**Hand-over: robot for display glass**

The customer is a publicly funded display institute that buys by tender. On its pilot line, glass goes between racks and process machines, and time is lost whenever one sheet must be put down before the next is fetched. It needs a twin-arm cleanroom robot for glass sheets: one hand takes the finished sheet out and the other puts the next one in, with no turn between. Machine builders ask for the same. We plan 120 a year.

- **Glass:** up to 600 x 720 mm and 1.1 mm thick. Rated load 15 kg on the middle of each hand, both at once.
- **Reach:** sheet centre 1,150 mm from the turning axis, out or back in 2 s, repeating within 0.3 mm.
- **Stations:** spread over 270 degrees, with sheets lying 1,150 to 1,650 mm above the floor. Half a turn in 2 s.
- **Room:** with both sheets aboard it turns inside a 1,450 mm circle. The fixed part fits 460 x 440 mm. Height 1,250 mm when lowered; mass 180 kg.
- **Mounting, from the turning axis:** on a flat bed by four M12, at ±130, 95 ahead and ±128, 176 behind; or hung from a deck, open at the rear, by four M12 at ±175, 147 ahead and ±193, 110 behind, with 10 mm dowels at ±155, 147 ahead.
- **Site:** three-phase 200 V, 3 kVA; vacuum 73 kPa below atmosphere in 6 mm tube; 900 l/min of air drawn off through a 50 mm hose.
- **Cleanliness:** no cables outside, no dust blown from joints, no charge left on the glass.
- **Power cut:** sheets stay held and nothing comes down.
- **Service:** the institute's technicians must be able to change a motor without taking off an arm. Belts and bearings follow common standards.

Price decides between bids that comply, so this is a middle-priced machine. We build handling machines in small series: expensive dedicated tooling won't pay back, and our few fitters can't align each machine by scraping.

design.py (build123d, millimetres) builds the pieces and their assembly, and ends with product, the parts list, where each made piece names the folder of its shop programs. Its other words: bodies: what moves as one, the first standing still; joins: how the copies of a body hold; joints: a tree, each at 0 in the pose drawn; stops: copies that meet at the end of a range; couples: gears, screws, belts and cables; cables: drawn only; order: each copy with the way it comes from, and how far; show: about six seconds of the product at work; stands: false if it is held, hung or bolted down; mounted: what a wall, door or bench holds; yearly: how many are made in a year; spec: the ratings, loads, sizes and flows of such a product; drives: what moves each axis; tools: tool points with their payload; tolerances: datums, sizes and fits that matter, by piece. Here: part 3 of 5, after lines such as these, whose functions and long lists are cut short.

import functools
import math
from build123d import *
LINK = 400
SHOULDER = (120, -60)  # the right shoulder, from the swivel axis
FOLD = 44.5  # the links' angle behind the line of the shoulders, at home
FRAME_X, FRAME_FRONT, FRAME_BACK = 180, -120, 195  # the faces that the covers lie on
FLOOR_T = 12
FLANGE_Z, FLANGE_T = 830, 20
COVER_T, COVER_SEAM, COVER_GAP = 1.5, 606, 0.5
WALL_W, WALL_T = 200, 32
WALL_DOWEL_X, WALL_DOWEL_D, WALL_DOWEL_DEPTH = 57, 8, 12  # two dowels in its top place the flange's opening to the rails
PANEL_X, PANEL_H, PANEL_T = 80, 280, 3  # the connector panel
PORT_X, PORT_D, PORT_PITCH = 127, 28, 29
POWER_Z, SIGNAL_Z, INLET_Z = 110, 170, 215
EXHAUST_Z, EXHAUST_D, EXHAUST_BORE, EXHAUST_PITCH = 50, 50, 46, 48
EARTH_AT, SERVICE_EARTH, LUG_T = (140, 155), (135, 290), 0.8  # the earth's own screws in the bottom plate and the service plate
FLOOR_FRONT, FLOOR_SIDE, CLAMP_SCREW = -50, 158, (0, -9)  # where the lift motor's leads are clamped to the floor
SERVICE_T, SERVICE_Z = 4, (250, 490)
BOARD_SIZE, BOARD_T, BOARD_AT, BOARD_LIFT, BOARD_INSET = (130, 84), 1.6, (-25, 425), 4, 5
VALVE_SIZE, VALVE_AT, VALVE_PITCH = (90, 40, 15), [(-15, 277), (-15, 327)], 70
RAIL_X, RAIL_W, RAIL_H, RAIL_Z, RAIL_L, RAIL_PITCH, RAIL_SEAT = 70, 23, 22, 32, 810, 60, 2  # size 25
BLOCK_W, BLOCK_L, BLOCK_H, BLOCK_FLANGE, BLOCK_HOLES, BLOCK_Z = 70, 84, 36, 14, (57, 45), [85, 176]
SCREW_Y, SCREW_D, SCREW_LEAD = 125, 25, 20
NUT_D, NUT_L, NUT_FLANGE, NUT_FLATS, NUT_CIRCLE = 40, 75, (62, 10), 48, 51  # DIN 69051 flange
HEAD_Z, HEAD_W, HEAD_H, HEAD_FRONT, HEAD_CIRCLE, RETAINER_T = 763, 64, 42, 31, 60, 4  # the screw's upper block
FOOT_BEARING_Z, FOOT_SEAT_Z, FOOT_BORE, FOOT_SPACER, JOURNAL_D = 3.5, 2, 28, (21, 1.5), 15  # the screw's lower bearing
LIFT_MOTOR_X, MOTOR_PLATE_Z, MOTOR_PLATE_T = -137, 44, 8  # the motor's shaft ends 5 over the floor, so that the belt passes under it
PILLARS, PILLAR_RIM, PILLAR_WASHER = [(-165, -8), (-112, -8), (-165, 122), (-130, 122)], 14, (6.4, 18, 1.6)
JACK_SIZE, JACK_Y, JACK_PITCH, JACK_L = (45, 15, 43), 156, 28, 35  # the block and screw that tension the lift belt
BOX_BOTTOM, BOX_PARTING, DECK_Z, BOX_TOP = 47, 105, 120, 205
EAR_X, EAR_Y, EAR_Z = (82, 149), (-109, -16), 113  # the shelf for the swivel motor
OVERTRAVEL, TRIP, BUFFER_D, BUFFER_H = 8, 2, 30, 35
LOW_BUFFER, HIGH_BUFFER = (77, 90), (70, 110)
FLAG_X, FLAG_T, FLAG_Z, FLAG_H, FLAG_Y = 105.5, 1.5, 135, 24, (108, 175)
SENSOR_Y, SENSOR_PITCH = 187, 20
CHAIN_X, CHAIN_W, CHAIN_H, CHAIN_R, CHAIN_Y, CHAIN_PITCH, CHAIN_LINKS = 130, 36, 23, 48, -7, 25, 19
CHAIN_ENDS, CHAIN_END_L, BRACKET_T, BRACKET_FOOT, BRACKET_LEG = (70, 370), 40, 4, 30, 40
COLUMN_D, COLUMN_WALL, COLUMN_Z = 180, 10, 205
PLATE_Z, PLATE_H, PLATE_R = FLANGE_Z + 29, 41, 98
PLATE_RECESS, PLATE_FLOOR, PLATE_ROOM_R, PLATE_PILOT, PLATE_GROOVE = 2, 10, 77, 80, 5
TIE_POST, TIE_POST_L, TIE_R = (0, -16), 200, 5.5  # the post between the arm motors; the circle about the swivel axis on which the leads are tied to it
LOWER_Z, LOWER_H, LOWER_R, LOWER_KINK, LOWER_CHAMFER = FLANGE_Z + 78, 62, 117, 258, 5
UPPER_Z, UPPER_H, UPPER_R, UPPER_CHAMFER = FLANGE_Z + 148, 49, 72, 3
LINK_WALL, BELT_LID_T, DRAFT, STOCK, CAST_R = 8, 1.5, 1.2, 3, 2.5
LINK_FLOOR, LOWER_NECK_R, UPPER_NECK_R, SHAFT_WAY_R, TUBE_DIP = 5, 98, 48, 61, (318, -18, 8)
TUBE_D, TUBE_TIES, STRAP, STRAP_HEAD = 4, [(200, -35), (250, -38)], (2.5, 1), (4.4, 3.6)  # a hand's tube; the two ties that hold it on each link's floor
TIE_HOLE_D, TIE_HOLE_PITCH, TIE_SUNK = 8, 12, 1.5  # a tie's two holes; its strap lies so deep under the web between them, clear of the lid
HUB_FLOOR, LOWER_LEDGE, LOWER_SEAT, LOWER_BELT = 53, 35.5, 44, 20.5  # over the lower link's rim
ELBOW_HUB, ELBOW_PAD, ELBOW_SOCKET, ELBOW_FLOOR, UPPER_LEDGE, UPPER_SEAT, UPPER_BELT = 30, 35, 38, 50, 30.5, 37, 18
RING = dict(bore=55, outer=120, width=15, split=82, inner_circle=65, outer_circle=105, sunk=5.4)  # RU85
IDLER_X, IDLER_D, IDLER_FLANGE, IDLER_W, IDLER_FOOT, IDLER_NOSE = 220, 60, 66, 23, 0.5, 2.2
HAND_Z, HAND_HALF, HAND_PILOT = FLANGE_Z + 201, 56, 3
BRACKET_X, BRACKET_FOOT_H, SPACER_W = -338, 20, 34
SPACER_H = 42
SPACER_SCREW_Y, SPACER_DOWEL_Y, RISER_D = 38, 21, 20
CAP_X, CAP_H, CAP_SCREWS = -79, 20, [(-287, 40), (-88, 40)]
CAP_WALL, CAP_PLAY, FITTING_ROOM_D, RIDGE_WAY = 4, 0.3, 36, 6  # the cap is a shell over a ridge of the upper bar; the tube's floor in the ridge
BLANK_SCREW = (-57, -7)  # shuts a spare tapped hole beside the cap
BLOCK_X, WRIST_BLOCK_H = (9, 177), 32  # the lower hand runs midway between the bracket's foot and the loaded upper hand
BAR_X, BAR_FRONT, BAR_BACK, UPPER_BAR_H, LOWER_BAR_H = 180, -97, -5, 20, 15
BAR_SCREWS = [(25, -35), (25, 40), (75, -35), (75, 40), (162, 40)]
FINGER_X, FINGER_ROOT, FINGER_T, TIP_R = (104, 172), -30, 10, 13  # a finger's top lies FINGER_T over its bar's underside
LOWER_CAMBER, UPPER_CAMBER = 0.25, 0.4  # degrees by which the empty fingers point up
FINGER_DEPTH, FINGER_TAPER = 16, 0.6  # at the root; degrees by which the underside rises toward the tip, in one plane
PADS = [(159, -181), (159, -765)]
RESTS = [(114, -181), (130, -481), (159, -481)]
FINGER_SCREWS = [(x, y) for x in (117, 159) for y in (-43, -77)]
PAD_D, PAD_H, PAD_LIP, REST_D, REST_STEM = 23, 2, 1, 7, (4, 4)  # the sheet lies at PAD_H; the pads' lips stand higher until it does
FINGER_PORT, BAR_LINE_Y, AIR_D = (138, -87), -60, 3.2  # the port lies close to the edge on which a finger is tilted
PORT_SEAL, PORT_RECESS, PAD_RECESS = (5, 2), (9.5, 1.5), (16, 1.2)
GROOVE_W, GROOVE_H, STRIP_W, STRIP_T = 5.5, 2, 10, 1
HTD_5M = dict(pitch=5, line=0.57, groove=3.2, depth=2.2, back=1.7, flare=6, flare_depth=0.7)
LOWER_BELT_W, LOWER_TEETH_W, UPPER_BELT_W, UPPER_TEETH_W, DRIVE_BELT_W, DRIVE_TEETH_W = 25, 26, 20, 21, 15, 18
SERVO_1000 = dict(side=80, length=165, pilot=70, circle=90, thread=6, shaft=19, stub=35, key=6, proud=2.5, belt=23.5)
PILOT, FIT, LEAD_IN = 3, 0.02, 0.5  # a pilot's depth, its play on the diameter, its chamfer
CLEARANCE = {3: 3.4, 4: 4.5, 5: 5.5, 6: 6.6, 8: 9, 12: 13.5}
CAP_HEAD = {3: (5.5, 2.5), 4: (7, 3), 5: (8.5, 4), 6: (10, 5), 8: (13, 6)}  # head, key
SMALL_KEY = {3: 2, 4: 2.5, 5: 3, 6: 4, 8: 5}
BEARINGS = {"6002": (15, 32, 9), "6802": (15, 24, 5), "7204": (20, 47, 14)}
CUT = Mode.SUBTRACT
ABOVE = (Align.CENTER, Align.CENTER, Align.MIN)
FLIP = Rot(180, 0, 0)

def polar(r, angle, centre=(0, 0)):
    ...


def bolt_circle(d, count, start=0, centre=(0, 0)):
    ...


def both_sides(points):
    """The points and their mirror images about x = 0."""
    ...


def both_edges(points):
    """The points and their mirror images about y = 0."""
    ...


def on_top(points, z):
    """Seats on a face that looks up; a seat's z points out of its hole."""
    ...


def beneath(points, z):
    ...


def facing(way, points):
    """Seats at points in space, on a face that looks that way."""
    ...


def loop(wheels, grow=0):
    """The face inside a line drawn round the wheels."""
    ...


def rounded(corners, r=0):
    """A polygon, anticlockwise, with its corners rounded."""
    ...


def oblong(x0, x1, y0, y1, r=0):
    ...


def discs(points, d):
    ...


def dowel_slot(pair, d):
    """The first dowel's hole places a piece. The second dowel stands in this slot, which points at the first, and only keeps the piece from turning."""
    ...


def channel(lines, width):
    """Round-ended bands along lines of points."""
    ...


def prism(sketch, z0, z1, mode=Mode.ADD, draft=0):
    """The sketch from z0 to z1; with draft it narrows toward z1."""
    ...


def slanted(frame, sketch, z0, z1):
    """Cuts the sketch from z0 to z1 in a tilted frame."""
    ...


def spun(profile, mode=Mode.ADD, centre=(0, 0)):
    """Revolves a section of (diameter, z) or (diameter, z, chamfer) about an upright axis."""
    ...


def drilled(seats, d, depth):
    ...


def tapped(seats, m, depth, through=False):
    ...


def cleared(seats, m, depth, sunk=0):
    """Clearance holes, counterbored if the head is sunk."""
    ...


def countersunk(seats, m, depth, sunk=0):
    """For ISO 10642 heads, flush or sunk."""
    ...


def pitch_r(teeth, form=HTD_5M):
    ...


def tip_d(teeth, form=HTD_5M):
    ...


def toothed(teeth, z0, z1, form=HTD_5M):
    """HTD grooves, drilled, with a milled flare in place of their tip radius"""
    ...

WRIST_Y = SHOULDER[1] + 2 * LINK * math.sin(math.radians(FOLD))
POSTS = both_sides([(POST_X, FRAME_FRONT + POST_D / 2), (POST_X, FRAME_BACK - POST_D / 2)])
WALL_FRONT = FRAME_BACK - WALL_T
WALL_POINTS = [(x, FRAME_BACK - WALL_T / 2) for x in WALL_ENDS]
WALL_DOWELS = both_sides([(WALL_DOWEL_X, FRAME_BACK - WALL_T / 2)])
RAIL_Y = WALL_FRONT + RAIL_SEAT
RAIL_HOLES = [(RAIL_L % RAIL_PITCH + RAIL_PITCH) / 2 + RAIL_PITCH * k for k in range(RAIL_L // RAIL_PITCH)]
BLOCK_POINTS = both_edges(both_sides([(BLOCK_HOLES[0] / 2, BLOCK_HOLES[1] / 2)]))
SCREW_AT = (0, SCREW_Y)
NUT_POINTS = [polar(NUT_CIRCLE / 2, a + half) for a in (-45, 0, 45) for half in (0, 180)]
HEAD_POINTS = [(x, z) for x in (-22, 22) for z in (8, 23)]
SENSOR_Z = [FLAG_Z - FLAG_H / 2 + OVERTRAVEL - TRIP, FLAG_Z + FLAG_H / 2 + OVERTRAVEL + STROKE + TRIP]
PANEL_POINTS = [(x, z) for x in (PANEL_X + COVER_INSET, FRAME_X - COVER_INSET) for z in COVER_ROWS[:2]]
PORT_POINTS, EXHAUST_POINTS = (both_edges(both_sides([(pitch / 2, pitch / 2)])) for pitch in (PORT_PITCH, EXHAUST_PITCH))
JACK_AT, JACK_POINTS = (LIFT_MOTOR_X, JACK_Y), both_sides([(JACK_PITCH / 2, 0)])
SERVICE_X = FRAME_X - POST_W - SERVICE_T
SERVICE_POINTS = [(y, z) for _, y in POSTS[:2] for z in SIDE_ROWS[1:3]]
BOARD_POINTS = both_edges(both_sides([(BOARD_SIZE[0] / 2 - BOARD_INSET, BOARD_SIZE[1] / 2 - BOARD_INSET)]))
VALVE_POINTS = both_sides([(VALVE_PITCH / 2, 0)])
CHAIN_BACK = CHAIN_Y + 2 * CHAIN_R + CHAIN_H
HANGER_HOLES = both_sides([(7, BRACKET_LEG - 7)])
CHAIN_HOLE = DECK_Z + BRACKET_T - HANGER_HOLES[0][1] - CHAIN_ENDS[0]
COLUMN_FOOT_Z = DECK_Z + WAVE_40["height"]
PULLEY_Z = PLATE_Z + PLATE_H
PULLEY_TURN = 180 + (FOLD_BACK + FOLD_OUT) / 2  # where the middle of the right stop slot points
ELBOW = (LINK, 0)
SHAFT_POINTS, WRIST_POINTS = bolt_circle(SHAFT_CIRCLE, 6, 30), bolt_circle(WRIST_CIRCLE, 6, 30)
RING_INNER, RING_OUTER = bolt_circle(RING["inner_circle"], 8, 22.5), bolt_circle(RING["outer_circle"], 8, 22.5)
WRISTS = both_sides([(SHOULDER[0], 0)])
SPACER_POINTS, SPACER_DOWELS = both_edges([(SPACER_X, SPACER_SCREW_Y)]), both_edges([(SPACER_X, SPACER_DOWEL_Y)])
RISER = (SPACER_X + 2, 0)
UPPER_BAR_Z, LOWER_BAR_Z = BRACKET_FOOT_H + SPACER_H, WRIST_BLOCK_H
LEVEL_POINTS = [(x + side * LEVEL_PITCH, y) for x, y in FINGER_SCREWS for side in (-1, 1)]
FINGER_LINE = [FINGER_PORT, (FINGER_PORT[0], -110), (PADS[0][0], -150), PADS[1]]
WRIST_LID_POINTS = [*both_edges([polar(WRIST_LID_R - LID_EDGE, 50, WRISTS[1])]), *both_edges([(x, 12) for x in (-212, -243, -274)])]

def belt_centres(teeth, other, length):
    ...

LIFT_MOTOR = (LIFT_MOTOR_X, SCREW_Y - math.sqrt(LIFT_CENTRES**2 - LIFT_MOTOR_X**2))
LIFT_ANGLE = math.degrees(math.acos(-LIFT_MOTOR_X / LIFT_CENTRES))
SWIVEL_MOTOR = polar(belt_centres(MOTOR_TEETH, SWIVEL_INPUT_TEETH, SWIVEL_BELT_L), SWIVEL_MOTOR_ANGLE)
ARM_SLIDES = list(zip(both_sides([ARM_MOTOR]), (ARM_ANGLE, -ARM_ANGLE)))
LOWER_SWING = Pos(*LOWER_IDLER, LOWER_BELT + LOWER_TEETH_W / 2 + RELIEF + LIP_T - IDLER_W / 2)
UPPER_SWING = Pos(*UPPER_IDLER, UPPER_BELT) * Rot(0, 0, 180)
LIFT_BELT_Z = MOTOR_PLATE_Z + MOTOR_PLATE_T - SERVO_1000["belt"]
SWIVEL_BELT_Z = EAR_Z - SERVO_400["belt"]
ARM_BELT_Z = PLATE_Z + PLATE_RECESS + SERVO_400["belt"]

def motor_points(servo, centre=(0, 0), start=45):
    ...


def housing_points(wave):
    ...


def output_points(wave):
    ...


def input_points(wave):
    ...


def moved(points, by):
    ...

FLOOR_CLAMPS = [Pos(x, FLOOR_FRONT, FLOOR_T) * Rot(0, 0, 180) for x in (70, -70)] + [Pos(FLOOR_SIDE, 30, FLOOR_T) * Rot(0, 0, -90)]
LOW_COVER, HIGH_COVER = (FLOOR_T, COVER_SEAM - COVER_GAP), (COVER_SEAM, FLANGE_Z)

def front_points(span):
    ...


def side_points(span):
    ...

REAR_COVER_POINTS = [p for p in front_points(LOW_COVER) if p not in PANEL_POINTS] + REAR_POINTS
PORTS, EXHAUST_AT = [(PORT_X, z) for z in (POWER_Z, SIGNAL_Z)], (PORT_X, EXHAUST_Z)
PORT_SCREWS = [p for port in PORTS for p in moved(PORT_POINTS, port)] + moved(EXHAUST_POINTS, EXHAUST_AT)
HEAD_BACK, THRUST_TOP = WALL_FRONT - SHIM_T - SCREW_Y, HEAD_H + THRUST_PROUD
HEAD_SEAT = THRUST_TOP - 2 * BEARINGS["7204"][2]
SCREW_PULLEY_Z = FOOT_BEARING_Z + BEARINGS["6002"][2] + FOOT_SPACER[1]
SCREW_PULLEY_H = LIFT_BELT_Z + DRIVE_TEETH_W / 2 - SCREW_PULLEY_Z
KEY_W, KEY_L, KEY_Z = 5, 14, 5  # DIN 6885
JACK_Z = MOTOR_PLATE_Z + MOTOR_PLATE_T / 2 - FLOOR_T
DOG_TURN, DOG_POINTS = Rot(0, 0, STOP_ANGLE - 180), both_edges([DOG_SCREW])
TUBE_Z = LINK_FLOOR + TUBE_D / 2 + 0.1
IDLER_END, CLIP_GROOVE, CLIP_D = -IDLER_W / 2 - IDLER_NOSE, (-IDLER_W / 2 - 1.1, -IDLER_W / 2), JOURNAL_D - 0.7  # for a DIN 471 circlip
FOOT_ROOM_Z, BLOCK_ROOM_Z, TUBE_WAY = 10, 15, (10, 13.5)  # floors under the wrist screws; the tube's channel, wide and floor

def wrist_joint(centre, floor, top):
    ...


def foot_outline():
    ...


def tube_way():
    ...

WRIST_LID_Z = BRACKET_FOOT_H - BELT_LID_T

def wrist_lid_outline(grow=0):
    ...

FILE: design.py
def make_bracket_foot():
    with BuildPart() as foot:
        prism(foot_outline(), 0, BRACKET_FOOT_H)
        wrist_joint(WRISTS[1], FOOT_ROOM_Z, BRACKET_FOOT_H)
        prism(tube_way(), TUBE_WAY[1], BRACKET_FOOT_H, CUT)
        prism(wrist_lid_outline(COVER_GAP), WRIST_LID_Z, BRACKET_FOOT_H, CUT)
        tapped(on_top(SPACER_POINTS, BRACKET_FOOT_H), 8, BRACKET_FOOT_H, through=True)
        drilled(on_top(SPACER_DOWELS, BRACKET_FOOT_H), 6, 10)
        tapped(on_top(WRIST_LID_POINTS, WRIST_LID_Z), 3, 7)
    return foot.part


def make_wrist_lid():
    """Lies flush in the foot, with its screws beside the path of the lower hand's finger."""
    with BuildPart() as lid:
        prism(wrist_lid_outline(), 0, BELT_LID_T)
        cleared(on_top(WRIST_LID_POINTS, BELT_LID_T), 3, BELT_LID_T)
    return lid.part


def spacer_outline():
    return oblong(BRACKET_X, BRACKET_X + SPACER_W, -HAND_HALF, HAND_HALF)


def spacer_slot():
    return dowel_slot(SPACER_DOWELS, 6)


def make_bracket_spacer():
    with BuildPart() as spacer:
        prism(spacer_outline(), 0, SPACER_H)
        drilled(on_top([RISER], SPACER_H), RISER_D, SPACER_H)
        cleared(on_top(SPACER_POINTS, SPACER_H), 8, SPACER_H)
        drilled(on_top(SPACER_DOWELS, SPACER_H), 6, SPACER_H)
        prism(spacer_slot(), 0, 10, CUT)
    return spacer.part


def cap_outline():
    return oblong(BRACKET_X, CAP_X, -HAND_HALF, HAND_HALF)


RIDGE_H = CAP_H - CAP_WALL
RIDGE_TOP, SPACER_SUNK = UPPER_BAR_H + RIDGE_H, RIDGE_H + 9


def cap_room(play=0):
    inset = CAP_WALL + play
    return oblong(BRACKET_X + inset, CAP_X - inset, inset - HAND_HALF, HAND_HALF - inset, 6.5)


def make_bracket_cap():
    """Lies on the upper bar's ridge, and covers the tube and its fitting."""
    with BuildPart() as cap:
        prism(cap_outline(), CAP_PLAY, CAP_H)
        chamfer(cap.faces().sort_by(Axis.Z)[-1].edges(), 1)
        prism(cap_room(), 0, RIDGE_H, CUT)
        countersunk(on_top(both_edges(CAP_SCREWS), CAP_H), 4, CAP_WALL)
    return cap.part


def wrist_block_outline():
    return oblong(*BLOCK_X, -HAND_HALF, HAND_HALF)

BAR_DOWELS = [(50, -35), (50, 40)]
ROOT_PLAY, WRIST_KEY_D = 1.5, 7.5  # under the right finger's root; the ways for a key to the wrist's screws
ROOT_RELIEF_Z = WRIST_BLOCK_H + FINGER_T - FINGER_DEPTH - ROOT_PLAY


def root_relief():
    """Leaves the right finger free to be tilted."""
    return oblong(FINGER_X[0] - 2, BLOCK_X[1] + 15, -HAND_HALF - 15, FINGER_ROOT + 4, 7)


def make_wrist_block():
    with BuildPart() as block:
        prism(wrist_block_outline(), 0, WRIST_BLOCK_H)
        wrist_joint(WRISTS[0], BLOCK_ROOM_Z, WRIST_BLOCK_H)
        prism(root_relief(), ROOT_RELIEF_Z, WRIST_BLOCK_H, CUT)
        tapped(on_top(BAR_SCREWS, WRIST_BLOCK_H), 6, 13)
        drilled(on_top(BAR_DOWELS, WRIST_BLOCK_H), 6, 10)
    return block.part


def bar_lines(side):
    """The vacuum channel from the fitting over the wrist on that side to both fingers."""
    x, y = side * FINGER_PORT[0], FINGER_PORT[1]
    return [[(-x, y), (-x, BAR_LINE_Y), (x, BAR_LINE_Y)], [(x, y), (x, -31), (side * SHOULDER[0], 0)]]


def finger_rebates():
    with BuildSketch() as rebates:
        for x0, x1 in ((FINGER_X[0] - 0.1, BAR_X + 10), (-BAR_X - 10, 0.1 - FINGER_X[0])):
            add(oblong(x0, x1, BAR_FRONT - 10, FINGER_ROOT + 0.1, 4.5))
    return rebates.sketch


def camber_drop(angle):
    return FINGER_ROOT * math.tan(math.radians(angle))


def cambered(angle):
    """From a crossbar to its fingers, which are tilted about their rear ends."""
    return Rot(-angle, 0, 0) * Pos(0, 0, camber_drop(angle))


def finger_mounts(height, camber):
    tilt = cambered(camber)
    slanted(tilt, finger_rebates(), -1, FINGER_T)
    countersunk([tilt * s for s in on_top(both_sides(FINGER_SCREWS), height)], 5, height)
    tapped([tilt * s for s in on_top(both_sides(LEVEL_POINTS), height + 1)], 3, height, through=True)


def upper_bar_outline():
    return rounded([(BRACKET_X, -HAND_HALF), (-BAR_X, BAR_FRONT), (BAR_X, BAR_FRONT), (BAR_X, BAR_BACK), (CAP_X, HAND_HALF), (BRACKET_X, HAND_HALF)])


def ridge_notch():
    """Over the rear screws of the left finger."""
    return oblong(-FINGER_X[1] - 4, 4 - FINGER_X[0], -2 * HAND_HALF, FINGER_SCREWS[0][1] + 7, 6.5)


def upper_bar_slot():
    return dowel_slot(SPACER_DOWELS, 6)


def make_upper_crossbar():
    """Its ridge stiffens it where it reaches over from the spacer."""
    tilt = cambered(UPPER_CAMBER)
    with BuildPart() as bar:
        prism(upper_bar_outline(), 0, UPPER_BAR_H)
        prism(cap_room(CAP_PLAY), UPPER_BAR_H, RIDGE_TOP)
        prism(ridge_notch(), UPPER_BAR_H, RIDGE_TOP, CUT)
        finger_mounts(UPPER_BAR_H, UPPER_CAMBER)
        prism(tube_way(), UPPER_BAR_H + RIDGE_WAY, RIDGE_TOP, CUT)
        prism(discs([WRISTS[1]], FITTING_ROOM_D), UPPER_BAR_H, RIDGE_TOP, CUT)
        slanted(tilt, channel(bar_lines(-1), STRIP_W), -1, FINGER_T + STRIP_T)
        slanted(tilt, channel(bar_lines(-1), GROOVE_W), -1, FINGER_T + STRIP_T + GROOVE_H)
        tapped(on_top([WRISTS[1]], UPPER_BAR_H), 5, UPPER_BAR_H - FINGER_T, through=True)
        drilled(on_top([RISER], RIDGE_TOP), RISER_D, RIDGE_TOP)
        cleared(on_top(SPACER_POINTS, RIDGE_TOP), 8, RIDGE_TOP, sunk=SPACER_SUNK)
        drilled(beneath(SPACER_DOWELS[:1], 0), 6, 10)
        prism(upper_bar_slot(), 0, 10, CUT)
        tapped(on_top(both_edges(CAP_SCREWS), RIDGE_TOP) + on_top([BLANK_SCREW], UPPER_BAR_H), 4, 12)
        countersunk(on_top([BLANK_SCREW], UPPER_BAR_H), 4, 2)
    return bar.part


def lower_bar_outline():
    return rounded([(-FINGER_X[1], BAR_FRONT), (BLOCK_X[1], BAR_FRONT), (BLOCK_X[1], HAND_HALF), (BLOCK_X[0], HAND_HALF), (-FINGER_X[1], BAR_BACK)])


def lower_bar_slot():
    return dowel_slot(BAR_DOWELS, 6)


def make_lower_crossbar():
    with BuildPart() as bar:
        prism(lower_bar_outline(), 0, LOWER_BAR_H)
        finger_mounts(LOWER_BAR_H, LOWER_CAMBER)
        prism(channel(bar_lines(1), STRIP_W), LOWER_BAR_H - STRIP_T, LOWER_BAR_H, CUT)
        prism(channel(bar_lines(1), GROOVE_W), LOWER_BAR_H - STRIP_T - GROOVE_H, LOWER_BAR_H, CUT)
        drilled(on_top(both_sides([FINGER_PORT]), LOWER_BAR_H), AIR_D, LOWER_BAR_H)
        tapped(beneath([WRISTS[0]], 0), 5, LOWER_BAR_H, through=True)
        drilled(on_top(moved(WRIST_POINTS, WRISTS[0]), LOWER_BAR_H), WRIST_KEY_D, LOWER_BAR_H)
        countersunk(on_top(BAR_SCREWS, LOWER_BAR_H), 6, LOWER_BAR_H)
        drilled(beneath(BAR_DOWELS[:1], 0), 6, 10)
        prism(lower_bar_slot(), 0, 10, CUT)
    return bar.part


def strip(lines, ports=()):
    """Bonded in flush, it closes a vacuum channel."""
    with BuildPart() as lid:
        prism(channel(lines, STRIP_W - 0.3), 0, STRIP_T)
        if ports:
            drilled(on_top(ports, STRIP_T), AIR_D, STRIP_T)
    return lid.part


def make_upper_bar_strip():
    return strip(bar_lines(-1), both_sides([FINGER_PORT]))


def make_lower_bar_strip():
    return strip(bar_lines(1))


def make_finger_strip():
    return strip([FINGER_LINE])


def finger_outline():
    (x0, x1), r = FINGER_X, 5
    return loop([(x1 - r, FINGER_ROOT - r, r), (x0 + r, FINGER_ROOT - r, r), (x0 + 20, PADS[0][1], 20), (*PADS[1], TIP_R)])


UNDER_FINGER = FINGER_T - FINGER_DEPTH + FINGER_ROOT * math.tan(math.radians(FINGER_TAPER))  # the height of the underside's plane at y = 0
FINGER_TILT = Rot(-FINGER_TAPER, 0, 0)


def make_right_finger():
    top = FINGER_T
    with BuildPart() as finger:
        prism(finger_outline(), top - FINGER_DEPTH, top)
        for sketch, z0, z1 in ((oblong(0, 2 * BAR_X, -3 * LINK, 0), -FINGER_DEPTH, 0), (channel([FINGER_LINE], STRIP_W), 0, STRIP_T),
                               (channel([FINGER_LINE], GROOVE_W), 0, STRIP_T + GROOVE_H)):
            slanted(FINGER_TILT, sketch, UNDER_FINGER + z0, UNDER_FINGER + z1)
        tapped(on_top(FINGER_SCREWS, top), 5, FINGER_DEPTH, through=True)
        drilled(on_top([FINGER_PORT], top), AIR_D, FINGER_DEPTH)
        drilled(on_top([FINGER_PORT], top), *PORT_RECESS)
        tapped(on_top(PADS, top), 4, FINGER_DEPTH, through=True)
        drilled(on_top(PADS, top), *PAD_RECESS)
        drilled(on_top(RESTS, top), REST_STEM[0], REST_STEM[1] + 0.5)
    return finger.part


def make_left_finger():
    right = make_right_finger()
    with BuildPart() as finger:
        add(mirror(right, Plane.YZ, mode=Mode.PRIVATE))
    return finger.part


PAD_BORE, PAD_FLOOR, PAD_SQUEEZE, COLLAR_D, COLLAR_TOP = 10, 0.6, 0.3, 13, PAD_H - 0.5
PAD_BODY, PAD_BOTTOM, PAD_TOP = PAD_RECESS[0] - 0.4, -PAD_RECESS[1], PAD_H + PAD_LIP
PAD = [(PAD_BORE, PAD_BOTTOM), (PAD_BODY, PAD_BOTTOM), (PAD_BODY, PAD_H - 1), (PAD_D, PAD_TOP - 0.6), (PAD_D, PAD_TOP), (PAD_D - 0.6, PAD_TOP), (PAD_RECESS[0], PAD_H),
       (COLLAR_D + 0.6, PAD_H), (COLLAR_D + 0.6, PAD_FLOOR), (PAD_BORE, PAD_FLOOR)]
PAD_COLLAR = [(CLEARANCE[4], PAD_BOTTOM), (PAD_BORE - 0.2, PAD_BOTTOM), (PAD_BORE - 0.2, PAD_FLOOR - PAD_SQUEEZE), (COLLAR_D, PAD_FLOOR - PAD_SQUEEZE), (COLLAR_D, COLLAR_TOP),
              (2.24 * 4, COLLAR_TOP), (CLEARANCE[4], COLLAR_TOP - (2.24 * 4 - CLEARANCE[4]) / 2)]
BARB_D, BARB_NECK, BARB_Z = REST_STEM[0] + 0.08, 3.4, (-2.5, -1.4)  # a barb on the rest pin's stem
REST = [(0, -REST_STEM[1]), (BARB_D, -REST_STEM[1], LEAD_IN), (BARB_D, BARB_Z[0]), *[(BARB_NECK, z) for z in BARB_Z], (BARB_D, BARB_Z[1]), (BARB_D, 0),
        (REST_D, 0), (REST_D, PAD_H, 0.5), (0, PAD_H)]


def make_suction_pad():
    """A cup of antistatic rubber. Its lip follows the sheet by 1 where a loaded finger curves 0.7 away from it; a hand's four pull 110 N."""
    with BuildPart() as pad:
        spun(PAD)
    return pad.part


def make_pad_collar():
    """Seats on the finger, and so squeezes the pad's floor by a set amount."""
    with BuildPart() as collar:
        spun(PAD_COLLAR)
    return collar.part


def make_rest_pin():
    """Of the static-dissipative grade of acetal."""
    with BuildPart() as pin:
        spun(REST)
    return pin.part


# ================================================================ bought parts


def hex_socket(key, top, depth):
    with BuildSketch() as socket:
        RegularPolygon(key / 2, 6, major_radius=False)
    prism(socket.sketch, top - depth, top, CUT)


def shank(m, length):
    return [(0, -length), (m, -length, 0.11 * m)]


@functools.cache
def cap_screw(m, length):
    head, key = CAP_HEAD[m]
    with BuildPart() as screw:
        spun([*shank(m, length), (m, 0), (head, 0), (head, m, 0.09 * m), (0, m)])
        hex_socket(key, m, 0.55 * m)
    return screw.part


@functools.cache
def button_screw(m, length):
    with BuildPart() as screw:
        with BuildSketch(Plane.XZ):
            with BuildLine():
                Polyline((0.39 * m, 0.55 * m), (0, 0.55 * m), (0, -length), (0.39 * m, -length), (m / 2, 0.11 * m - length), (m / 2, 0), (0.95 * m, 0), (0.95 * m, 0.08 * m))
                RadiusArc((0.95 * m, 0.08 * m), (0.39 * m, 0.55 * m), -m)
            make_face()
        revolve(axis=Axis.Z)
        hex_socket(SMALL_KEY[m], 0.55 * m, 0.33 * m)
    return screw.part


@functools.cache
def sunk_screw(m, length, vent=0):
    with BuildPart() as screw:
        spun([*shank(m, length), (m, -0.62 * m), (2.24 * m, 0), (0, 0)])
        hex_socket(SMALL_KEY[m], 0, 0.44 * m)
        if vent:
            drilled([Pos()], vent, length)
    return screw.part


@functools.cache
def set_screw(m, length):
    with BuildPart() as screw:
        spun([*shank(m, length), (m, 0), (0, 0)])
        hex_socket(m / 2, 0, min(length / 2, 0.6 * m))
    return screw.part


@functools.cache
def dowel(d, length):
    with BuildPart() as pin:
        spun([(0, 0), (d, 0, d / 10), (d, length, d / 10), (0, length)])
    return pin.part


@functools.cache
def tube(bore, outer, length):
    with BuildPart() as ring:
        spun([(bore, 0), (outer, 0), (outer, length), (bore, length)])
    return ring.part


@functools.cache
def o_ring(bore, cord):
    with BuildPart() as ring:
        Torus((bore + cord) / 2, cord / 2)
    return ring.part


def inner_ring(name):
    bore, outer, width = BEARINGS[name]
    return tube(bore, bore + 0.32 * (outer - bore), width)


@functools.cache
def outer_ring(name):
    bore, outer, width = BEARINGS[name]
    inside, land = bore + 0.32 * (outer - bore) + 0.1, outer - 0.29 * (outer - bore)
    with BuildPart() as ring:
        spun([(inside, 0.3), (land, 0.3), (land, 0), (outer, 0), (outer, width), (land, width), (land, width - 0.3), (inside, width - 0.3)])
    return ring.part


def raceway(d, z0, z1):
    """Section points along the V in which two rings of a cross-roller bearing run on each other."""
    middle, way = (z0 + z1) / 2, math.copysign(3, z1 - z0)
    return [(d, z0), (d, middle - way), (d + 6, middle), (d, middle + way), (d, z1)]


def make_roller_inner():
    with BuildPart() as ring:
        spun([(RING["bore"], 0, 0.6), *raceway(RING["split"], 0, RING["width"]), (RING["bore"], RING["width"], 0.6)])
        tapped(on_top(RING_INNER, RING["width"]), 5, RING["width"], through=True)
    return ring.part


def make_roller_outer():
    with BuildPart() as ring:
        spun([(RING["outer"], 0, 0.6), (RING["outer"], RING["width"], 0.6), *raceway(RING["split"] + 0.1, RING["width"], 0)])
        cleared(on_top(RING_OUTER, RING["width"]), 5, RING["width"], sunk=RING["sunk"])
    return ring.part


def wave_housing(wave):
    """A hollow strain-wave unit's fixed part: flexspline and outer ring, with its mounting face on z = 0."""
    bore = wave["shaft"] + 0.1
    with BuildPart() as housing:
        spun([(bore, -5), (wave["pilot"] - FIT, -5, LEAD_IN), (wave["pilot"] - FIT, 0), (wave["outer"], 0), (wave["outer"], wave["flange"]),
              *raceway(wave["output"] + 0.1, wave["flange"], 8), (bore + 12, 8), (bore + 12, 2), (bore, 2)])
        cleared(on_top(housing_points(wave), wave["flange"]), wave["thread"], wave["flange"])
    return housing.part


def wave_output(wave):
    bore, top = wave["shaft"] + 0.1, wave["height"]
    with BuildPart() as output:
        spun([(bore, 8.05), *raceway(wave["output"] - FIT, 8.05, wave["flange"])[:-1], (wave["output"] - FIT, top, LEAD_IN), (bore, top)])
        if wave["spigot"]:
            spun([(bore, top), (wave["spigot"] - FIT, top), (wave["spigot"] - FIT, top + PILOT, LEAD_IN), (bore, top + PILOT)])
        tapped(on_top(output_points(wave), top), wave["thread"], 2.5 * wave["thread"])
    return output.part


def wave_input(wave):
    d, top = wave["shaft"] - FIT, wave["height"] - 2
    with BuildPart() as generator:
        spun([(wave["bore"], -wave["stub"]), (d, -wave["stub"], 0.3), (d, 2.05), (d + 12, 2.05), (d + 12, 8), (d, 8), (d, top), (wave["bore"], top)])
        tapped(beneath(input_points(wave), -wave["stub"]), wave["shaft_thread"], 9)
    return generator.part


PLUG_W, PLUG_H, PLUG_L = 20, 14, 18  # a motor's two plugs


def plug_z(servo):
    return -35, 12 - servo["length"]


def servo_case(servo):
    """Its flange lies on z = 0, its shaft points to +z and its plugs to +y."""
    half, length, d = servo["side"] / 2, servo["length"], servo["shaft"] + 0.06
    with BuildPart() as case:
        prism(oblong(-half, half, -half, half, 4), -12, 0)
        prism(oblong(-half, half, -half, half, half / 2), 25 - length, -12)
        prism(discs([(0, 0)], 2 * half - 4), -length, 25 - length)
        prism(discs([(0, 0)], servo["pilot"]), 0, PILOT)
        for z in plug_z(servo):
            prism(oblong(-PLUG_W / 2, PLUG_W / 2, half - 6, half + PLUG_H, 2), z - PLUG_L / 2, z + PLUG_L / 2)
        spun([(0, -60.05), (2 * d, -60.05), (2 * d, -19.95), (d, -19.95), (d, PILOT), (0, PILOT)], CUT)
        tapped(on_top(motor_points(servo), 0), servo["thread"], 12, through=True)
    return case.part


def shaft_key(servo, play=0):
    """DIN 6885, supplied in the shaft."""
    return oblong(0, servo["shaft"] / 2 + servo["proud"] + 10 * play, -servo["key"] / 2 - play, servo["key"] / 2 + play)


def servo_rotor(servo):
    d = servo["shaft"]
    with BuildPart() as rotor:
        spun([(0, -60), (2 * d, -60), (2 * d, -20), (d, -20), (d, servo["stub"], LEAD_IN), (0, servo["stub"])])
        prism(shaft_key(servo), PILOT + 1, servo["stub"] - 2)
    return rotor.part


HUB_SCREW_Z, HUB_SCREW_L = 7.5, 5  # the set screw on the key


def motor_pulley(servo, teeth):
    """Flanged, on a hub; z = 0 is the motor's flange."""
    d, z0, z1 = tip_d(teeth), servo["belt"] - 8.5, servo["belt"] + 8.5
    hub = servo["shaft"] + 14
    with BuildPart() as pulley:
        spun([(servo["shaft"], 4), (hub, 4), (hub, z0 - 1), (d + 6, z0 - 1), (d + 6, z0), (d, z0), (d, z1), (d + 6, z1), (d + 6, z1 + 1), (servo["shaft"], z1 + 1)])
        toothed(teeth, z0, z1)
        prism(shaft_key(servo, FIT), 4, z1 + 1, CUT)
        tapped(facing((1, 0, 0), [(hub / 2, 0, HUB_SCREW_Z)]), 4, 8, through=True)
    return pulley.part


def belt(wheels, width, form=HTD_5M):
    """A timing belt about its middle plane, drawn without its teeth"""
    with BuildPart() as band:
        prism(loop(wheels, form["back"] - form["line"] - 0.02), -width / 2, width / 2)
        prism(loop(wheels, 0.06 - form["line"]), -width / 2, width / 2, CUT)
    return band.part


def drive_belt(teeth, other, length):
    return belt([(0, 0, pitch_r(teeth)), (belt_centres(teeth, other, length), 0, pitch_r(other))], DRIVE_BELT_W)


def rail_section(play=0):
    half, waist = RAIL_W / 2 + play, RAIL_W / 2 - 3 + play
    right = [(half, 0), (half, 7), (waist, 10), (waist, 13 - play), (half, 16 - play), (half, RAIL_H + play)]
    return rounded(right + [(-x, z) for x, z in reversed(right)])


RAIL_SUNK = 9


def make_rail():
    with BuildPart() as rail:
        extrude(Plane.XZ * rail_section(), RAIL_L, dir=(0, 1, 0))
        cleared(on_top([(0, y) for y in RAIL_HOLES], RAIL_H), 6, RAIL_H, sunk=RAIL_SUNK)
    return rail.part


def make_rail_block():
    with BuildPart() as block:
        prism(oblong(-BLOCK_W / 2, BLOCK_W / 2, -29, 29), BLOCK_H - BLOCK_FLANGE, BLOCK_H)
        prism(oblong(-23, 23, -BLOCK_L / 2, BLOCK_L / 2), 7.5, BLOCK_H - 0.5)
        extrude(Plane.XZ * rail_section(0.03), BLOCK_L, both=True, mode=CUT)
        cleared(on_top(BLOCK_POINTS, BLOCK_H), 6, BLOCK_FLANGE)
    return block.part


CLIP_Z, SCREW_TOP = FOOT_BEARING_Z - 1, HEAD_Z + THRUST_TOP + 8
THREAD_END = HEAD_Z + THRUST_TOP - 2  # inside the upper bearing, so that the lock nut closes the pair


def make_ball_screw():
    """Bought with its ends machined; its ball track is left off"""
    d, low, high, top = JOURNAL_D, SCREW_PULLEY_Z + SCREW_PULLEY_H, HEAD_Z + HEAD_SEAT, BEARINGS["7204"][0]
    with BuildPart() as screw:
        spun([(0, CLIP_Z - 2), (d, CLIP_Z - 2, LEAD_IN), (d, CLIP_Z - 0.1), (CLIP_D, CLIP_Z - 0.1), (CLIP_D, CLIP_Z + 1), (d, CLIP_Z + 1), (d, low),
              (SCREW_D, low), (SCREW_D, high), (top, high), (top, SCREW_TOP, LEAD_IN), (0, SCREW_TOP)])
        prism(oblong(d / 2 - 3, d, -KEY_W / 2, KEY_W / 2), SCREW_PULLEY_Z + KEY_Z, SCREW_PULLEY_Z + KEY_Z + KEY_L, CUT)
    return screw.part


def make_key():
    with BuildPart() as key:
        Box(KEY_W, KEY_W, KEY_L, align=ABOVE)
    return key.part


def make_circlip():
    with BuildPart() as clip:
        add(tube(CLIP_D, 19, 1))
        prism(oblong(0, 10, -1.5, 1.5), 0, 1, CUT)
    return clip.part


def make_ball_nut():
    flange, t = NUT_FLANGE
    with BuildPart() as nut:
        spun([(SCREW_D + 0.06, t - NUT_L), (NUT_D - FIT, t - NUT_L, 1), (NUT_D - FIT, 0), (flange, 0), (flange, t), (SCREW_D + 0.06, t)])
        prism(oblong(-flange, flange, -NUT_FLATS / 2, NUT_FLATS / 2), -NUT_L, t, Mode.INTERSECT)
        cleared(on_top(NUT_POINTS, t), 6, t)
    return nut.part


def hex_nut(bore, flats, height):
    with BuildPart() as nut:
        with BuildSketch():
            RegularPolygon(flats / 2, 6, major_radius=False)
            Circle(bore / 2, mode=CUT)
        extrude(amount=height)
    return nut.part


def make_lock_nut():
    with BuildPart() as nut:
        spun([(20, 0), (27, 0), (32, 2), (32, 6), (20, 6)])
        with PolarLocations(16, 4):
            Box(4, 4, 6, align=ABOVE, mode=CUT)
    return nut.part


def make_buffer():
    with BuildPart() as pad:
        spun([*shank(8, 10), (8, 0), (BUFFER_D, 0), (BUFFER_D, BUFFER_H, 1), (0, BUFFER_H)])
    return pad.part


def make_swivel_buffer():
    with BuildPart() as pad:
        spun([(0, 0), (BUFFER_D, 0), (BUFFER_D, BUFFER_H, 1), (0, BUFFER_H)])
        drilled(beneath([(0, 0)], 0), 8, 13)
    return pad.part


def make_limit_sensor():
    """A slot sensor: it stands on z = 0, and the flag runs along y through its slot."""
    slot = FLAG_X + FLAG_T / 2 - WALL_W / 2
    with BuildPart() as sensor:
        prism(oblong(-20, 6, -5, 5), 0, 13)
        prism(oblong(-4, 4, -SENSOR_PITCH / 2 - 4, SENSOR_PITCH / 2 + 4, 2), 0, 3)
        prism(oblong(-20, -9, -5, 5), slot - 2.5, slot + 2.5, CUT)
        cleared(on_top(both_edges([(0, SENSOR_PITCH / 2)]), 3), 3, 3)
    return sensor.part


CHAIN_FLOOR = 4
CHAIN_SCREWS = facing((0, 1, 0), [(x, CHAIN_FLOOR, CHAIN_HOLE) for x, _ in HANGER_HOLES])


def make_chain_end():
    """Its back lies on y = 0. The links between the two ends roll as the lift moves, and are drawn with the cables"""
    with BuildPart() as end:
        prism(oblong(-CHAIN_W / 2, CHAIN_W / 2, 0, CHAIN_H, 1), 0, CHAIN_END_L)
        prism(oblong(5 - CHAIN_W / 2, CHAIN_W / 2 - 5, CHAIN_FLOOR, CHAIN_H - 2.5), 0, CHAIN_END_L, CUT)
        prism(oblong(5 - CHAIN_W / 2, CHAIN_W / 2 - 5, CHAIN_FLOOR, CHAIN_H), CHAIN_HOLE - 9, CHAIN_HOLE + 9, CUT)
        countersunk(CHAIN_SCREWS, 4, CHAIN_FLOOR)
    return end.part


PORT_FLANGE, PORT_DEPTH = 3, 16


def port(poles):
    """A flanged panel socket; the panel's face is z = 0."""
    with BuildPart() as socket:
        prism(oblong(-19, 19, -19, 19, 4), 0, PORT_FLANGE)
        prism(discs([(0, 0)], PORT_D), -PORT_DEPTH, 20)
        drilled(on_top([(0, 0)], 20), PORT_D - 4, 12)
        prism(discs([p for d, count in zip((18, 10, 0), poles) for p in bolt_circle(d, count)], 1.6), 8, 16)
        prism(oblong(-1, 1, PORT_D / 2 - 3.5, PORT_D / 2 - 1.5), 8, 20)
        cleared(on_top(PORT_POINTS, PORT_FLANGE), 3, PORT_FLANGE)
    return socket.part


def make_exhaust_nipple():
    """The plant draws 900 l/min here, more than the 760 that the column pushes down at full speed, so air always runs inward through the gap
    round the column and, by way of the hollow joints, through the gaps of the links."""
    half = EXHAUST_PITCH / 2 + 6
    with BuildPart() as nipple:
        prism(oblong(-half, half, -half, half, 4), 0, PORT_FLANGE)
        prism(discs([(0, 0)], EXHAUST_D), PORT_FLANGE, 25)
        drilled(on_top([(0, 0)], 25), EXHAUST_BORE, 25)
        cleared(on_top(EXHAUST_POINTS, PORT_FLANGE), 3, PORT_FLANGE)
    return nipple.part


def make_bulkhead_union():
    with BuildPart() as union:
        add(hex_nut(4, 17, 4))
        spun([(6, -PORT_DEPTH), (14, -PORT_DEPTH), (14, 0), (12, 0), (12, 12), (6, 12)])
    return union.part


NIPPLES, NIPPLE_Z, NIPPLE_L = (-12, 0, 12), 6.5, 6  # supply, outlet and lead
SUPPLY_PORT = Pos(VALVE_SIZE[0] / 2 + NIPPLE_L, NIPPLES[0], NIPPLE_Z) * Rot(0, 90, 0)


def make_vacuum_unit():
    """Valve, filter and vacuum switch in one body; the supply runs through it to the next."""
    length, width, height = VALVE_SIZE
    with BuildPart() as unit:
        prism(oblong(-length / 2, length / 2, -width / 2, width / 2, 2), 0, height - 2)
        prism(oblong(-25, 25, -15, 15, 2), height - 2, height)
        with Locations(*facing((1, 0, 0), [(length / 2, y, NIPPLE_Z) for y in NIPPLES]), *facing((-1, 0, 0), [(-length / 2, 0, NIPPLE_Z)])):
            Cylinder(4.5, NIPPLE_L, align=ABOVE)
        drilled([SUPPLY_PORT], 6, NIPPLE_L)
        cleared(on_top(VALVE_POINTS, height - 2), 3, height)
    return unit.part


def make_blanking_plug():
    """Shuts the last unit's spare supply port."""
    with BuildPart() as plug:
        spun([(0, 0.5 - NIPPLE_L), (6, 0.5 - NIPPLE_L, LEAD_IN), (6, 0), (8, 0), (8, 6, LEAD_IN), (0, 6)])
    return plug.part


def make_earth_lug():
    with BuildPart() as lug:
        prism(loop([(0, 0, 5), (-9, 0, 2.5)]), 0, LUG_T)
        prism(oblong(-12, -6.5, -2.2, 2.2), 0, 4.4)
        drilled(on_top([(0, 0)], LUG_T), 5.3, LUG_T)
    return lug.part


def make_cable_clamp():
    with BuildPart() as clamp:
        prism(oblong(-5, 5, CLAMP_SCREW[1] - 5, -3.2), 0, 2)
        prism(oblong(-5, 5, -4.7, 12.2), 0, 8.5)
        prism(oblong(-5, 5, -3.2, 10.7), 0, 7, CUT)
        cleared(on_top([CLAMP_SCREW], 2), 4, 2)
    return clamp.part


def make_tie_post():
    with BuildPart() as post:
        with BuildSketch():
            RegularPolygon(4, 6, major_radius=False, rotation=30)
        extrude(amount=TIE_POST_L)
        spun([*shank(5, PLATE_FLOOR - PLATE_RECESS), (5, 0), (0, 0)])
    return post.part


def make_cable_tie():
    """A figure of eight: round the six leads on the swivel axis, and round the post beside them."""
    with BuildPart() as tie:
        add(tube(2 * TIE_R + 6.2, 2 * TIE_R + 8.6, 4.8))
        prism(oblong(-1.2, 1.2, TIE_POST[1], -TIE_R - 3.5), 0, 4.8)
        with BuildSketch(), Locations(TIE_POST):
            RegularPolygon(4.4, 6, major_radius=False, rotation=30)
        extrude(amount=4.8)
        with BuildSketch(), Locations(TIE_POST):
            RegularPolygon(4, 6, major_radius=False, rotation=30)
        extrude(amount=4.8, mode=CUT)
    return tie.part


def make_tube_tie():
    """Round the tube and the web under it; z = 0 is the link's underside."""
    (width, t), (head, depth), half = STRAP, STRAP_HEAD, TUBE_D / 2 + 0.2
    wheels = [(0, TUBE_Z, half), (0.1 - half, TIE_SUNK, 0.1), (half - 0.1, TIE_SUNK, 0.1)]
    with BuildPart() as tie:
        extrude(Plane.YZ * loop(wheels, t), width / 2, both=True)
        extrude(Plane.YZ * loop(wheels), width / 2, both=True, mode=CUT)
        prism(oblong(-head / 2, head / 2, half + t / 2, half + t / 2 + depth, 1), LINK_FLOOR - head, LINK_FLOOR)
    return tie.part


def make_straight_fitting():
    with BuildPart() as fitting:
        add(hex_nut(2.5, 8, 4))
        spun([(2.5, -4), (5, -4), (5, 0), (8, 0), (8, 12), (4.1, 12), (4.1, 4), (2.5, 4)])
    return fitting.part


ELBOW_FITTING_Z = 9


def make_elbow_fitting():
    with BuildPart() as fitting:
        add(hex_nut(2.5, 8, 4))
        spun([(2.5, -4), (5, -4), (5, 0), (7.5, 0), (7.5, 13.5), (0, 13.5), (0, ELBOW_FITTING_Z), (2.5, ELBOW_FITTING_Z)])
        with Locations(*facing((-1, 0, 0), [(-2, 0, ELBOW_FITTING_Z)])):
            Cylinder(4, 14, align=ABOVE)
        drilled(facing((-1, 0, 0), [(-16, 0, ELBOW_FITTING_Z)]), 4.1, 17)
    return fitting.part


# ================================================================ where every copy stands; of two, the right one comes first


def inside(frames, *places):
    return [frame * place for frame in frames for group in places for place in group]


def raised(frames, z):
    return [frame * Pos(0, 0, z) for frame in frames]


def turned_to(angle):
    """The right arm's heading and its mirror image."""
    return Rot(0, 0, angle), Rot(0, 0, 180 - angle)


def upright(origin, x_dir, z_dir):
    return Location(Plane(origin=origin, x_dir=x_dir, z_dir=z_dir))


SHOULDERS = both_sides([SHOULDER])
ELBOWS = both_sides([polar(LINK, FOLD, SHOULDER)])
LOWERS = [Pos(*at, LOWER_Z) * turn for at, turn in zip(SHOULDERS, turned_to(FOLD))]
UPPERS = [Pos(*at, UPPER_Z) * turn for at, turn in zip(ELBOWS, turned_to(180 - FOLD))]
PULLEYS = [Pos(*at, PULLEY_Z) * turn for at, turn in zip(SHOULDERS, turned_to(PULLEY_TURN))]

ELBOW_SEATS, WRIST_SEATS = inside(LOWERS, [Pos(*ELBOW, LOWER_SEAT)]), inside(UPPERS, [Pos(*ELBOW, UPPER_SEAT)])
ELBOW_SHAFTS = raised(UPPERS, LOWER_Z + LOWER_SEAT - UPPER_Z)
WRIST_SHAFTS = on_top(moved(WRISTS, (0, WRIST_Y)), UPPER_Z + UPPER_SEAT)
IDLERS = inside(LOWERS, [LOWER_SWING]) + inside(UPPERS, [UPPER_SWING])
IDLER_BEARINGS = inside(IDLERS, [Pos(0, 0, -IDLER_W / 2), Pos(0, 0, IDLER_W / 2 - BEARINGS["6802"][2])])
HAND = Pos(0, WRIST_Y, HAND_Z)
BARS = LOWER_BAR, UPPER_BAR = raised([HAND], LOWER_BAR_Z) + raised([HAND], UPPER_BAR_Z)
FORKS = LOWER_FORK, UPPER_FORK = LOWER_BAR * cambered(LOWER_CAMBER), UPPER_BAR * cambered(UPPER_CAMBER)
PLATE = Pos(0, 0, PLATE_Z)
COLUMN_AT = Pos(0, 0, COLUMN_Z)
DOG_AT = Pos(0, 0, COLUMN_FOOT_Z - PILOT) * DOG_TURN
ARM_MOTORS = [Pos(*at, PLATE_Z + PLATE_RECESS) * Rot(0, 0, 180 + angle - math.copysign(45, angle)) for at, angle in ARM_SLIDES]
SWIVEL_MOTOR_AT = Pos(*SWIVEL_MOTOR, EAR_Z) * Rot(0, 0, -90) * FLIP
LIFT_MOTOR_AT = Pos(*LIFT_MOTOR, MOTOR_PLATE_Z + MOTOR_PLATE_T) * FLIP
SERVOS = [SWIVEL_MOTOR_AT, *ARM_MOTORS]
ARM_INPUTS = on_top(SHOULDERS, ARM_BELT_Z - DRIVE_TEETH_W / 2)
SWIVEL_INPUT = Pos(0, 0, SWIVEL_BELT_Z - DRIVE_TEETH_W / 2)
HEAD = Pos(*SCREW_AT, HEAD_Z)
HEAD_BEARINGS = [HEAD * Pos(0, 0, HEAD_SEAT + k * BEARINGS["7204"][2]) for k in range(2)]
MIDDLE_Y = (FRAME_FRONT + FRAME_BACK) / 2
FRONT = upright((0, FRAME_FRONT, 0), (1, 0, 0), (0, -1, 0))
REAR = upright((0, FRAME_BACK + COVER_T, 0), (1, 0, 0), (0, -1, 0))
PANEL = upright((0, FRAME_BACK + PANEL_T, 0), (1, 0, 0), (0, -1, 0))
SIDES = [upright((side * FRAME_X, MIDDLE_Y, 0), (0, side, 0), (side, 0, 0)) for side in (1, -1)]
WALL = upright((0, FRAME_BACK, FLOOR_T), (1, 0, 0), (0, -1, 0))
RAILS = [upright((x, RAIL_Y, RAIL_Z), (1, 0, 0), (0, -1, 0)) for x in (RAIL_X, -RAIL_X)]
BLOCKS = inside(RAILS, [Pos(0, z - RAIL_Z, 0) for z in BLOCK_Z])
SENSORS = [upright((WALL_W / 2, SENSOR_Y, z), (0, 1, 0), (1, 0, 0)) for z in SENSOR_Z]
FLAG = upright((FLAG_X, 0, 0), (0, 1, 0), (1, 0, 0))
SERVICE = upright((SERVICE_X, 0, 0), (0, 1, 0), (1, 0, 0))
BOARD = SERVICE * Pos(*BOARD_AT, SERVICE_T + BOARD_LIFT)
VALVES = inside([SERVICE], on_top(VALVE_AT, SERVICE_T))
SOCKETS = inside([PANEL], beneath(PORTS, 0))
EARTHS = [Pos(*EARTH_AT, FLOOR_T), SERVICE * Pos(*SERVICE_EARTH, SERVICE_T) * Rot(0, 0, 90)]
JACK = Pos(*JACK_AT, FLOOR_T)
STRIP = FINGER_TILT * Pos(0, 0, UNDER_FINGER)
CHAIN = [Pos(CHAIN_X, CHAIN_Y, CHAIN_ENDS[0]), Pos(CHAIN_X, CHAIN_BACK, CHAIN_ENDS[1]) * Rot(0, 0, 180)]
HANGER = Pos(CHAIN_X, CHAIN_Y, DECK_Z + BRACKET_T)
ANCHOR = upright((SERVICE_X, CHAIN_BACK, CHAIN_ENDS[1] + CHAIN_HOLE), (0, 0, -1), (1, 0, 0)) * Rot(0, 0, 180)
TIE_Z = PLATE_Z + PLATE_RECESS - TIE_POST_L + 10


def hub_screws(motors, servo):
    return inside(motors, facing((1, 0, 0), [(servo["shaft"] / 2 + servo["proud"] + HUB_SCREW_L, 0, HUB_SCREW_Z)]))


PLACES = {
    "Bottom plate": [Pos()],
    "Post": [Pos(x, y, FLOOR_T) * Rot(0, 0, 180 * (x < 0)) for x, y in POSTS],
    "Rail wall": [WALL],
    "Floor screw": beneath(POSTS + WALL_POINTS, 0),
    "Wall dowel": on_top(WALL_DOWELS, FLANGE_Z - WALL_DOWEL_DEPTH),
    "Top flange": [Pos(0, 0, FLANGE_Z)],
    "Flange screw": on_top(POSTS + WALL_POINTS, FLANGE_Z + FLANGE_T - 9),
    "Front cover": [FRONT],
    "Rear cover": [REAR],
    "Upper end cover": [FRONT, REAR],
    "Side cover": SIDES,
    "Upper side cover": SIDES,
    "Front cover screw": inside([FRONT], on_top(front_points((0, FLANGE_Z)), COVER_T)),
    "Rear cover screw": inside([REAR], beneath(REAR_COVER_POINTS + front_points(HIGH_COVER), 0)),
    "Side cover screw": inside(SIDES, on_top(side_points((0, FLANGE_Z)), COVER_T)),
    "Connector panel": [PANEL],
    "Panel screw": inside([PANEL], beneath(PANEL_POINTS, 0)),
    "Power socket": SOCKETS[:1],
    "Signal socket": SOCKETS[1:],
    "Exhaust nipple": inside([PANEL], beneath([EXHAUST_AT], 0)),
    "Socket screw": inside([PANEL], beneath(PORT_SCREWS, -PORT_FLANGE)),
    "Vacuum inlet": inside([PANEL], beneath([(PORT_X, INLET_Z)], 0)),
    "Inlet nut": inside([PANEL], on_top([(PORT_X, INLET_Z)], PANEL_T)),
    "Earth washer": EARTHS,
    "Earth lug": raised(EARTHS, LUG_T),
    "Earth screw": raised(EARTHS, 2 * LUG_T),
    "Cable clamp": FLOOR_CLAMPS,
    "Cable clamp screw": inside(FLOOR_CLAMPS, on_top([CLAMP_SCREW], 2)),
    "Service plate": [SERVICE],
    "Service screw": inside([SERVICE], beneath(SERVICE_POINTS, 0)),
    "Standoff": inside([SERVICE], on_top(moved(BOARD_POINTS, BOARD_AT), 0)),
    "Junction board": [BOARD],
    "Board screw": inside([BOARD], on_top(BOARD_POINTS, BOARD_T)),
    "Vacuum unit": VALVES,
    "Valve screw": inside(VALVES, on_top(VALVE_POINTS, VALVE_SIZE[2] - 2)),
    "Blanking plug": [VALVES[-1] * SUPPLY_PORT],
    "Rail": RAILS,
    "Rail screw": inside(RAILS, on_top([(0, y) for y in RAIL_HOLES], RAIL_H - RAIL_SUNK)),
    "Limit sensor": SENSORS,
    "Sensor screw": inside(SENSORS, on_top(both_edges([(0, SENSOR_PITCH / 2)]), 3)),
    "Lower buffer": on_top(both_sides([LOW_BUFFER]), FLOOR_T),
    "Upper buffer": beneath(both_sides([HIGH_BUFFER]), FLANGE_Z),
    "Foot bearing outer": on_top([SCREW_AT], FOOT_BEARING_Z),
    "Foot bearing inner": on_top([SCREW_AT], FOOT_BEARING_Z),
    "Circlip": on_top([SCREW_AT], CLIP_Z),
    "Ball screw": on_top([SCREW_AT], 0),
    "Key": [Pos(JOURNAL_D / 2 - 3 + KEY_W / 2, SCREW_Y, SCREW_PULLEY_Z + KEY_Z)],
    "Screw pulley": on_top([SCREW_AT], SCREW_PULLEY_Z),
    "Pulley spacer": on_top([SCREW_AT], SCREW_PULLEY_Z - FOOT_SPACER[1]),
    "Screw block": [HEAD],
    "Screw block shim": [upright((0, WALL_FRONT, HEAD_Z), (1, 0, 0), (0, -1, 0))],
    "Screw block screw": inside([WALL], beneath(moved(HEAD_POINTS, (0, HEAD_Z - FLOOR_T)), 13)),
    "Thrust bearing outer": HEAD_BEARINGS,
    "Thrust bearing inner": HEAD_BEARINGS,
    "Lock nut": raised([HEAD], THRUST_TOP),
    "Bearing retainer": raised([HEAD], THRUST_TOP),
    "Retainer screw": inside([HEAD], on_top(bolt_circle(HEAD_CIRCLE, 4, 45), THRUST_TOP + RETAINER_T)),
    "Pillar": on_top(PILLARS, FLOOR_T),
    "Motor plate": [Pos(0, 0, MOTOR_PLATE_Z)],
    "Pillar washer": on_top(PILLARS, MOTOR_PLATE_Z + MOTOR_PLATE_T),
    "Pillar screw": on_top(PILLARS, MOTOR_PLATE_Z + MOTOR_PLATE_T + PILLAR_WASHER[2]),
    "Jack block": [JACK],
    "Jack block screw": inside([JACK], on_top(JACK_POINTS, JACK_SIZE[2])),
    "Jack screw": facing((0, 1, 0), [(LIFT_MOTOR_X, PILLARS[-1][1] + PILLAR_RIM + JACK_L, FLOOR_T + JACK_Z)]),
    "Jack nut": inside([JACK], facing((0, 1, 0), [(0, JACK_SIZE[1] / 2, JACK_Z)])),
    "Lift motor": [LIFT_MOTOR_AT],
    "Lift rotor": [LIFT_MOTOR_AT],
    "Lift motor screw": beneath(motor_points(SERVO_1000, LIFT_MOTOR), MOTOR_PLATE_Z),
    "Lift motor pulley": [LIFT_MOTOR_AT],
    "Lift belt": [Pos(*LIFT_MOTOR, LIFT_BELT_Z) * Rot(0, 0, LIFT_ANGLE)],
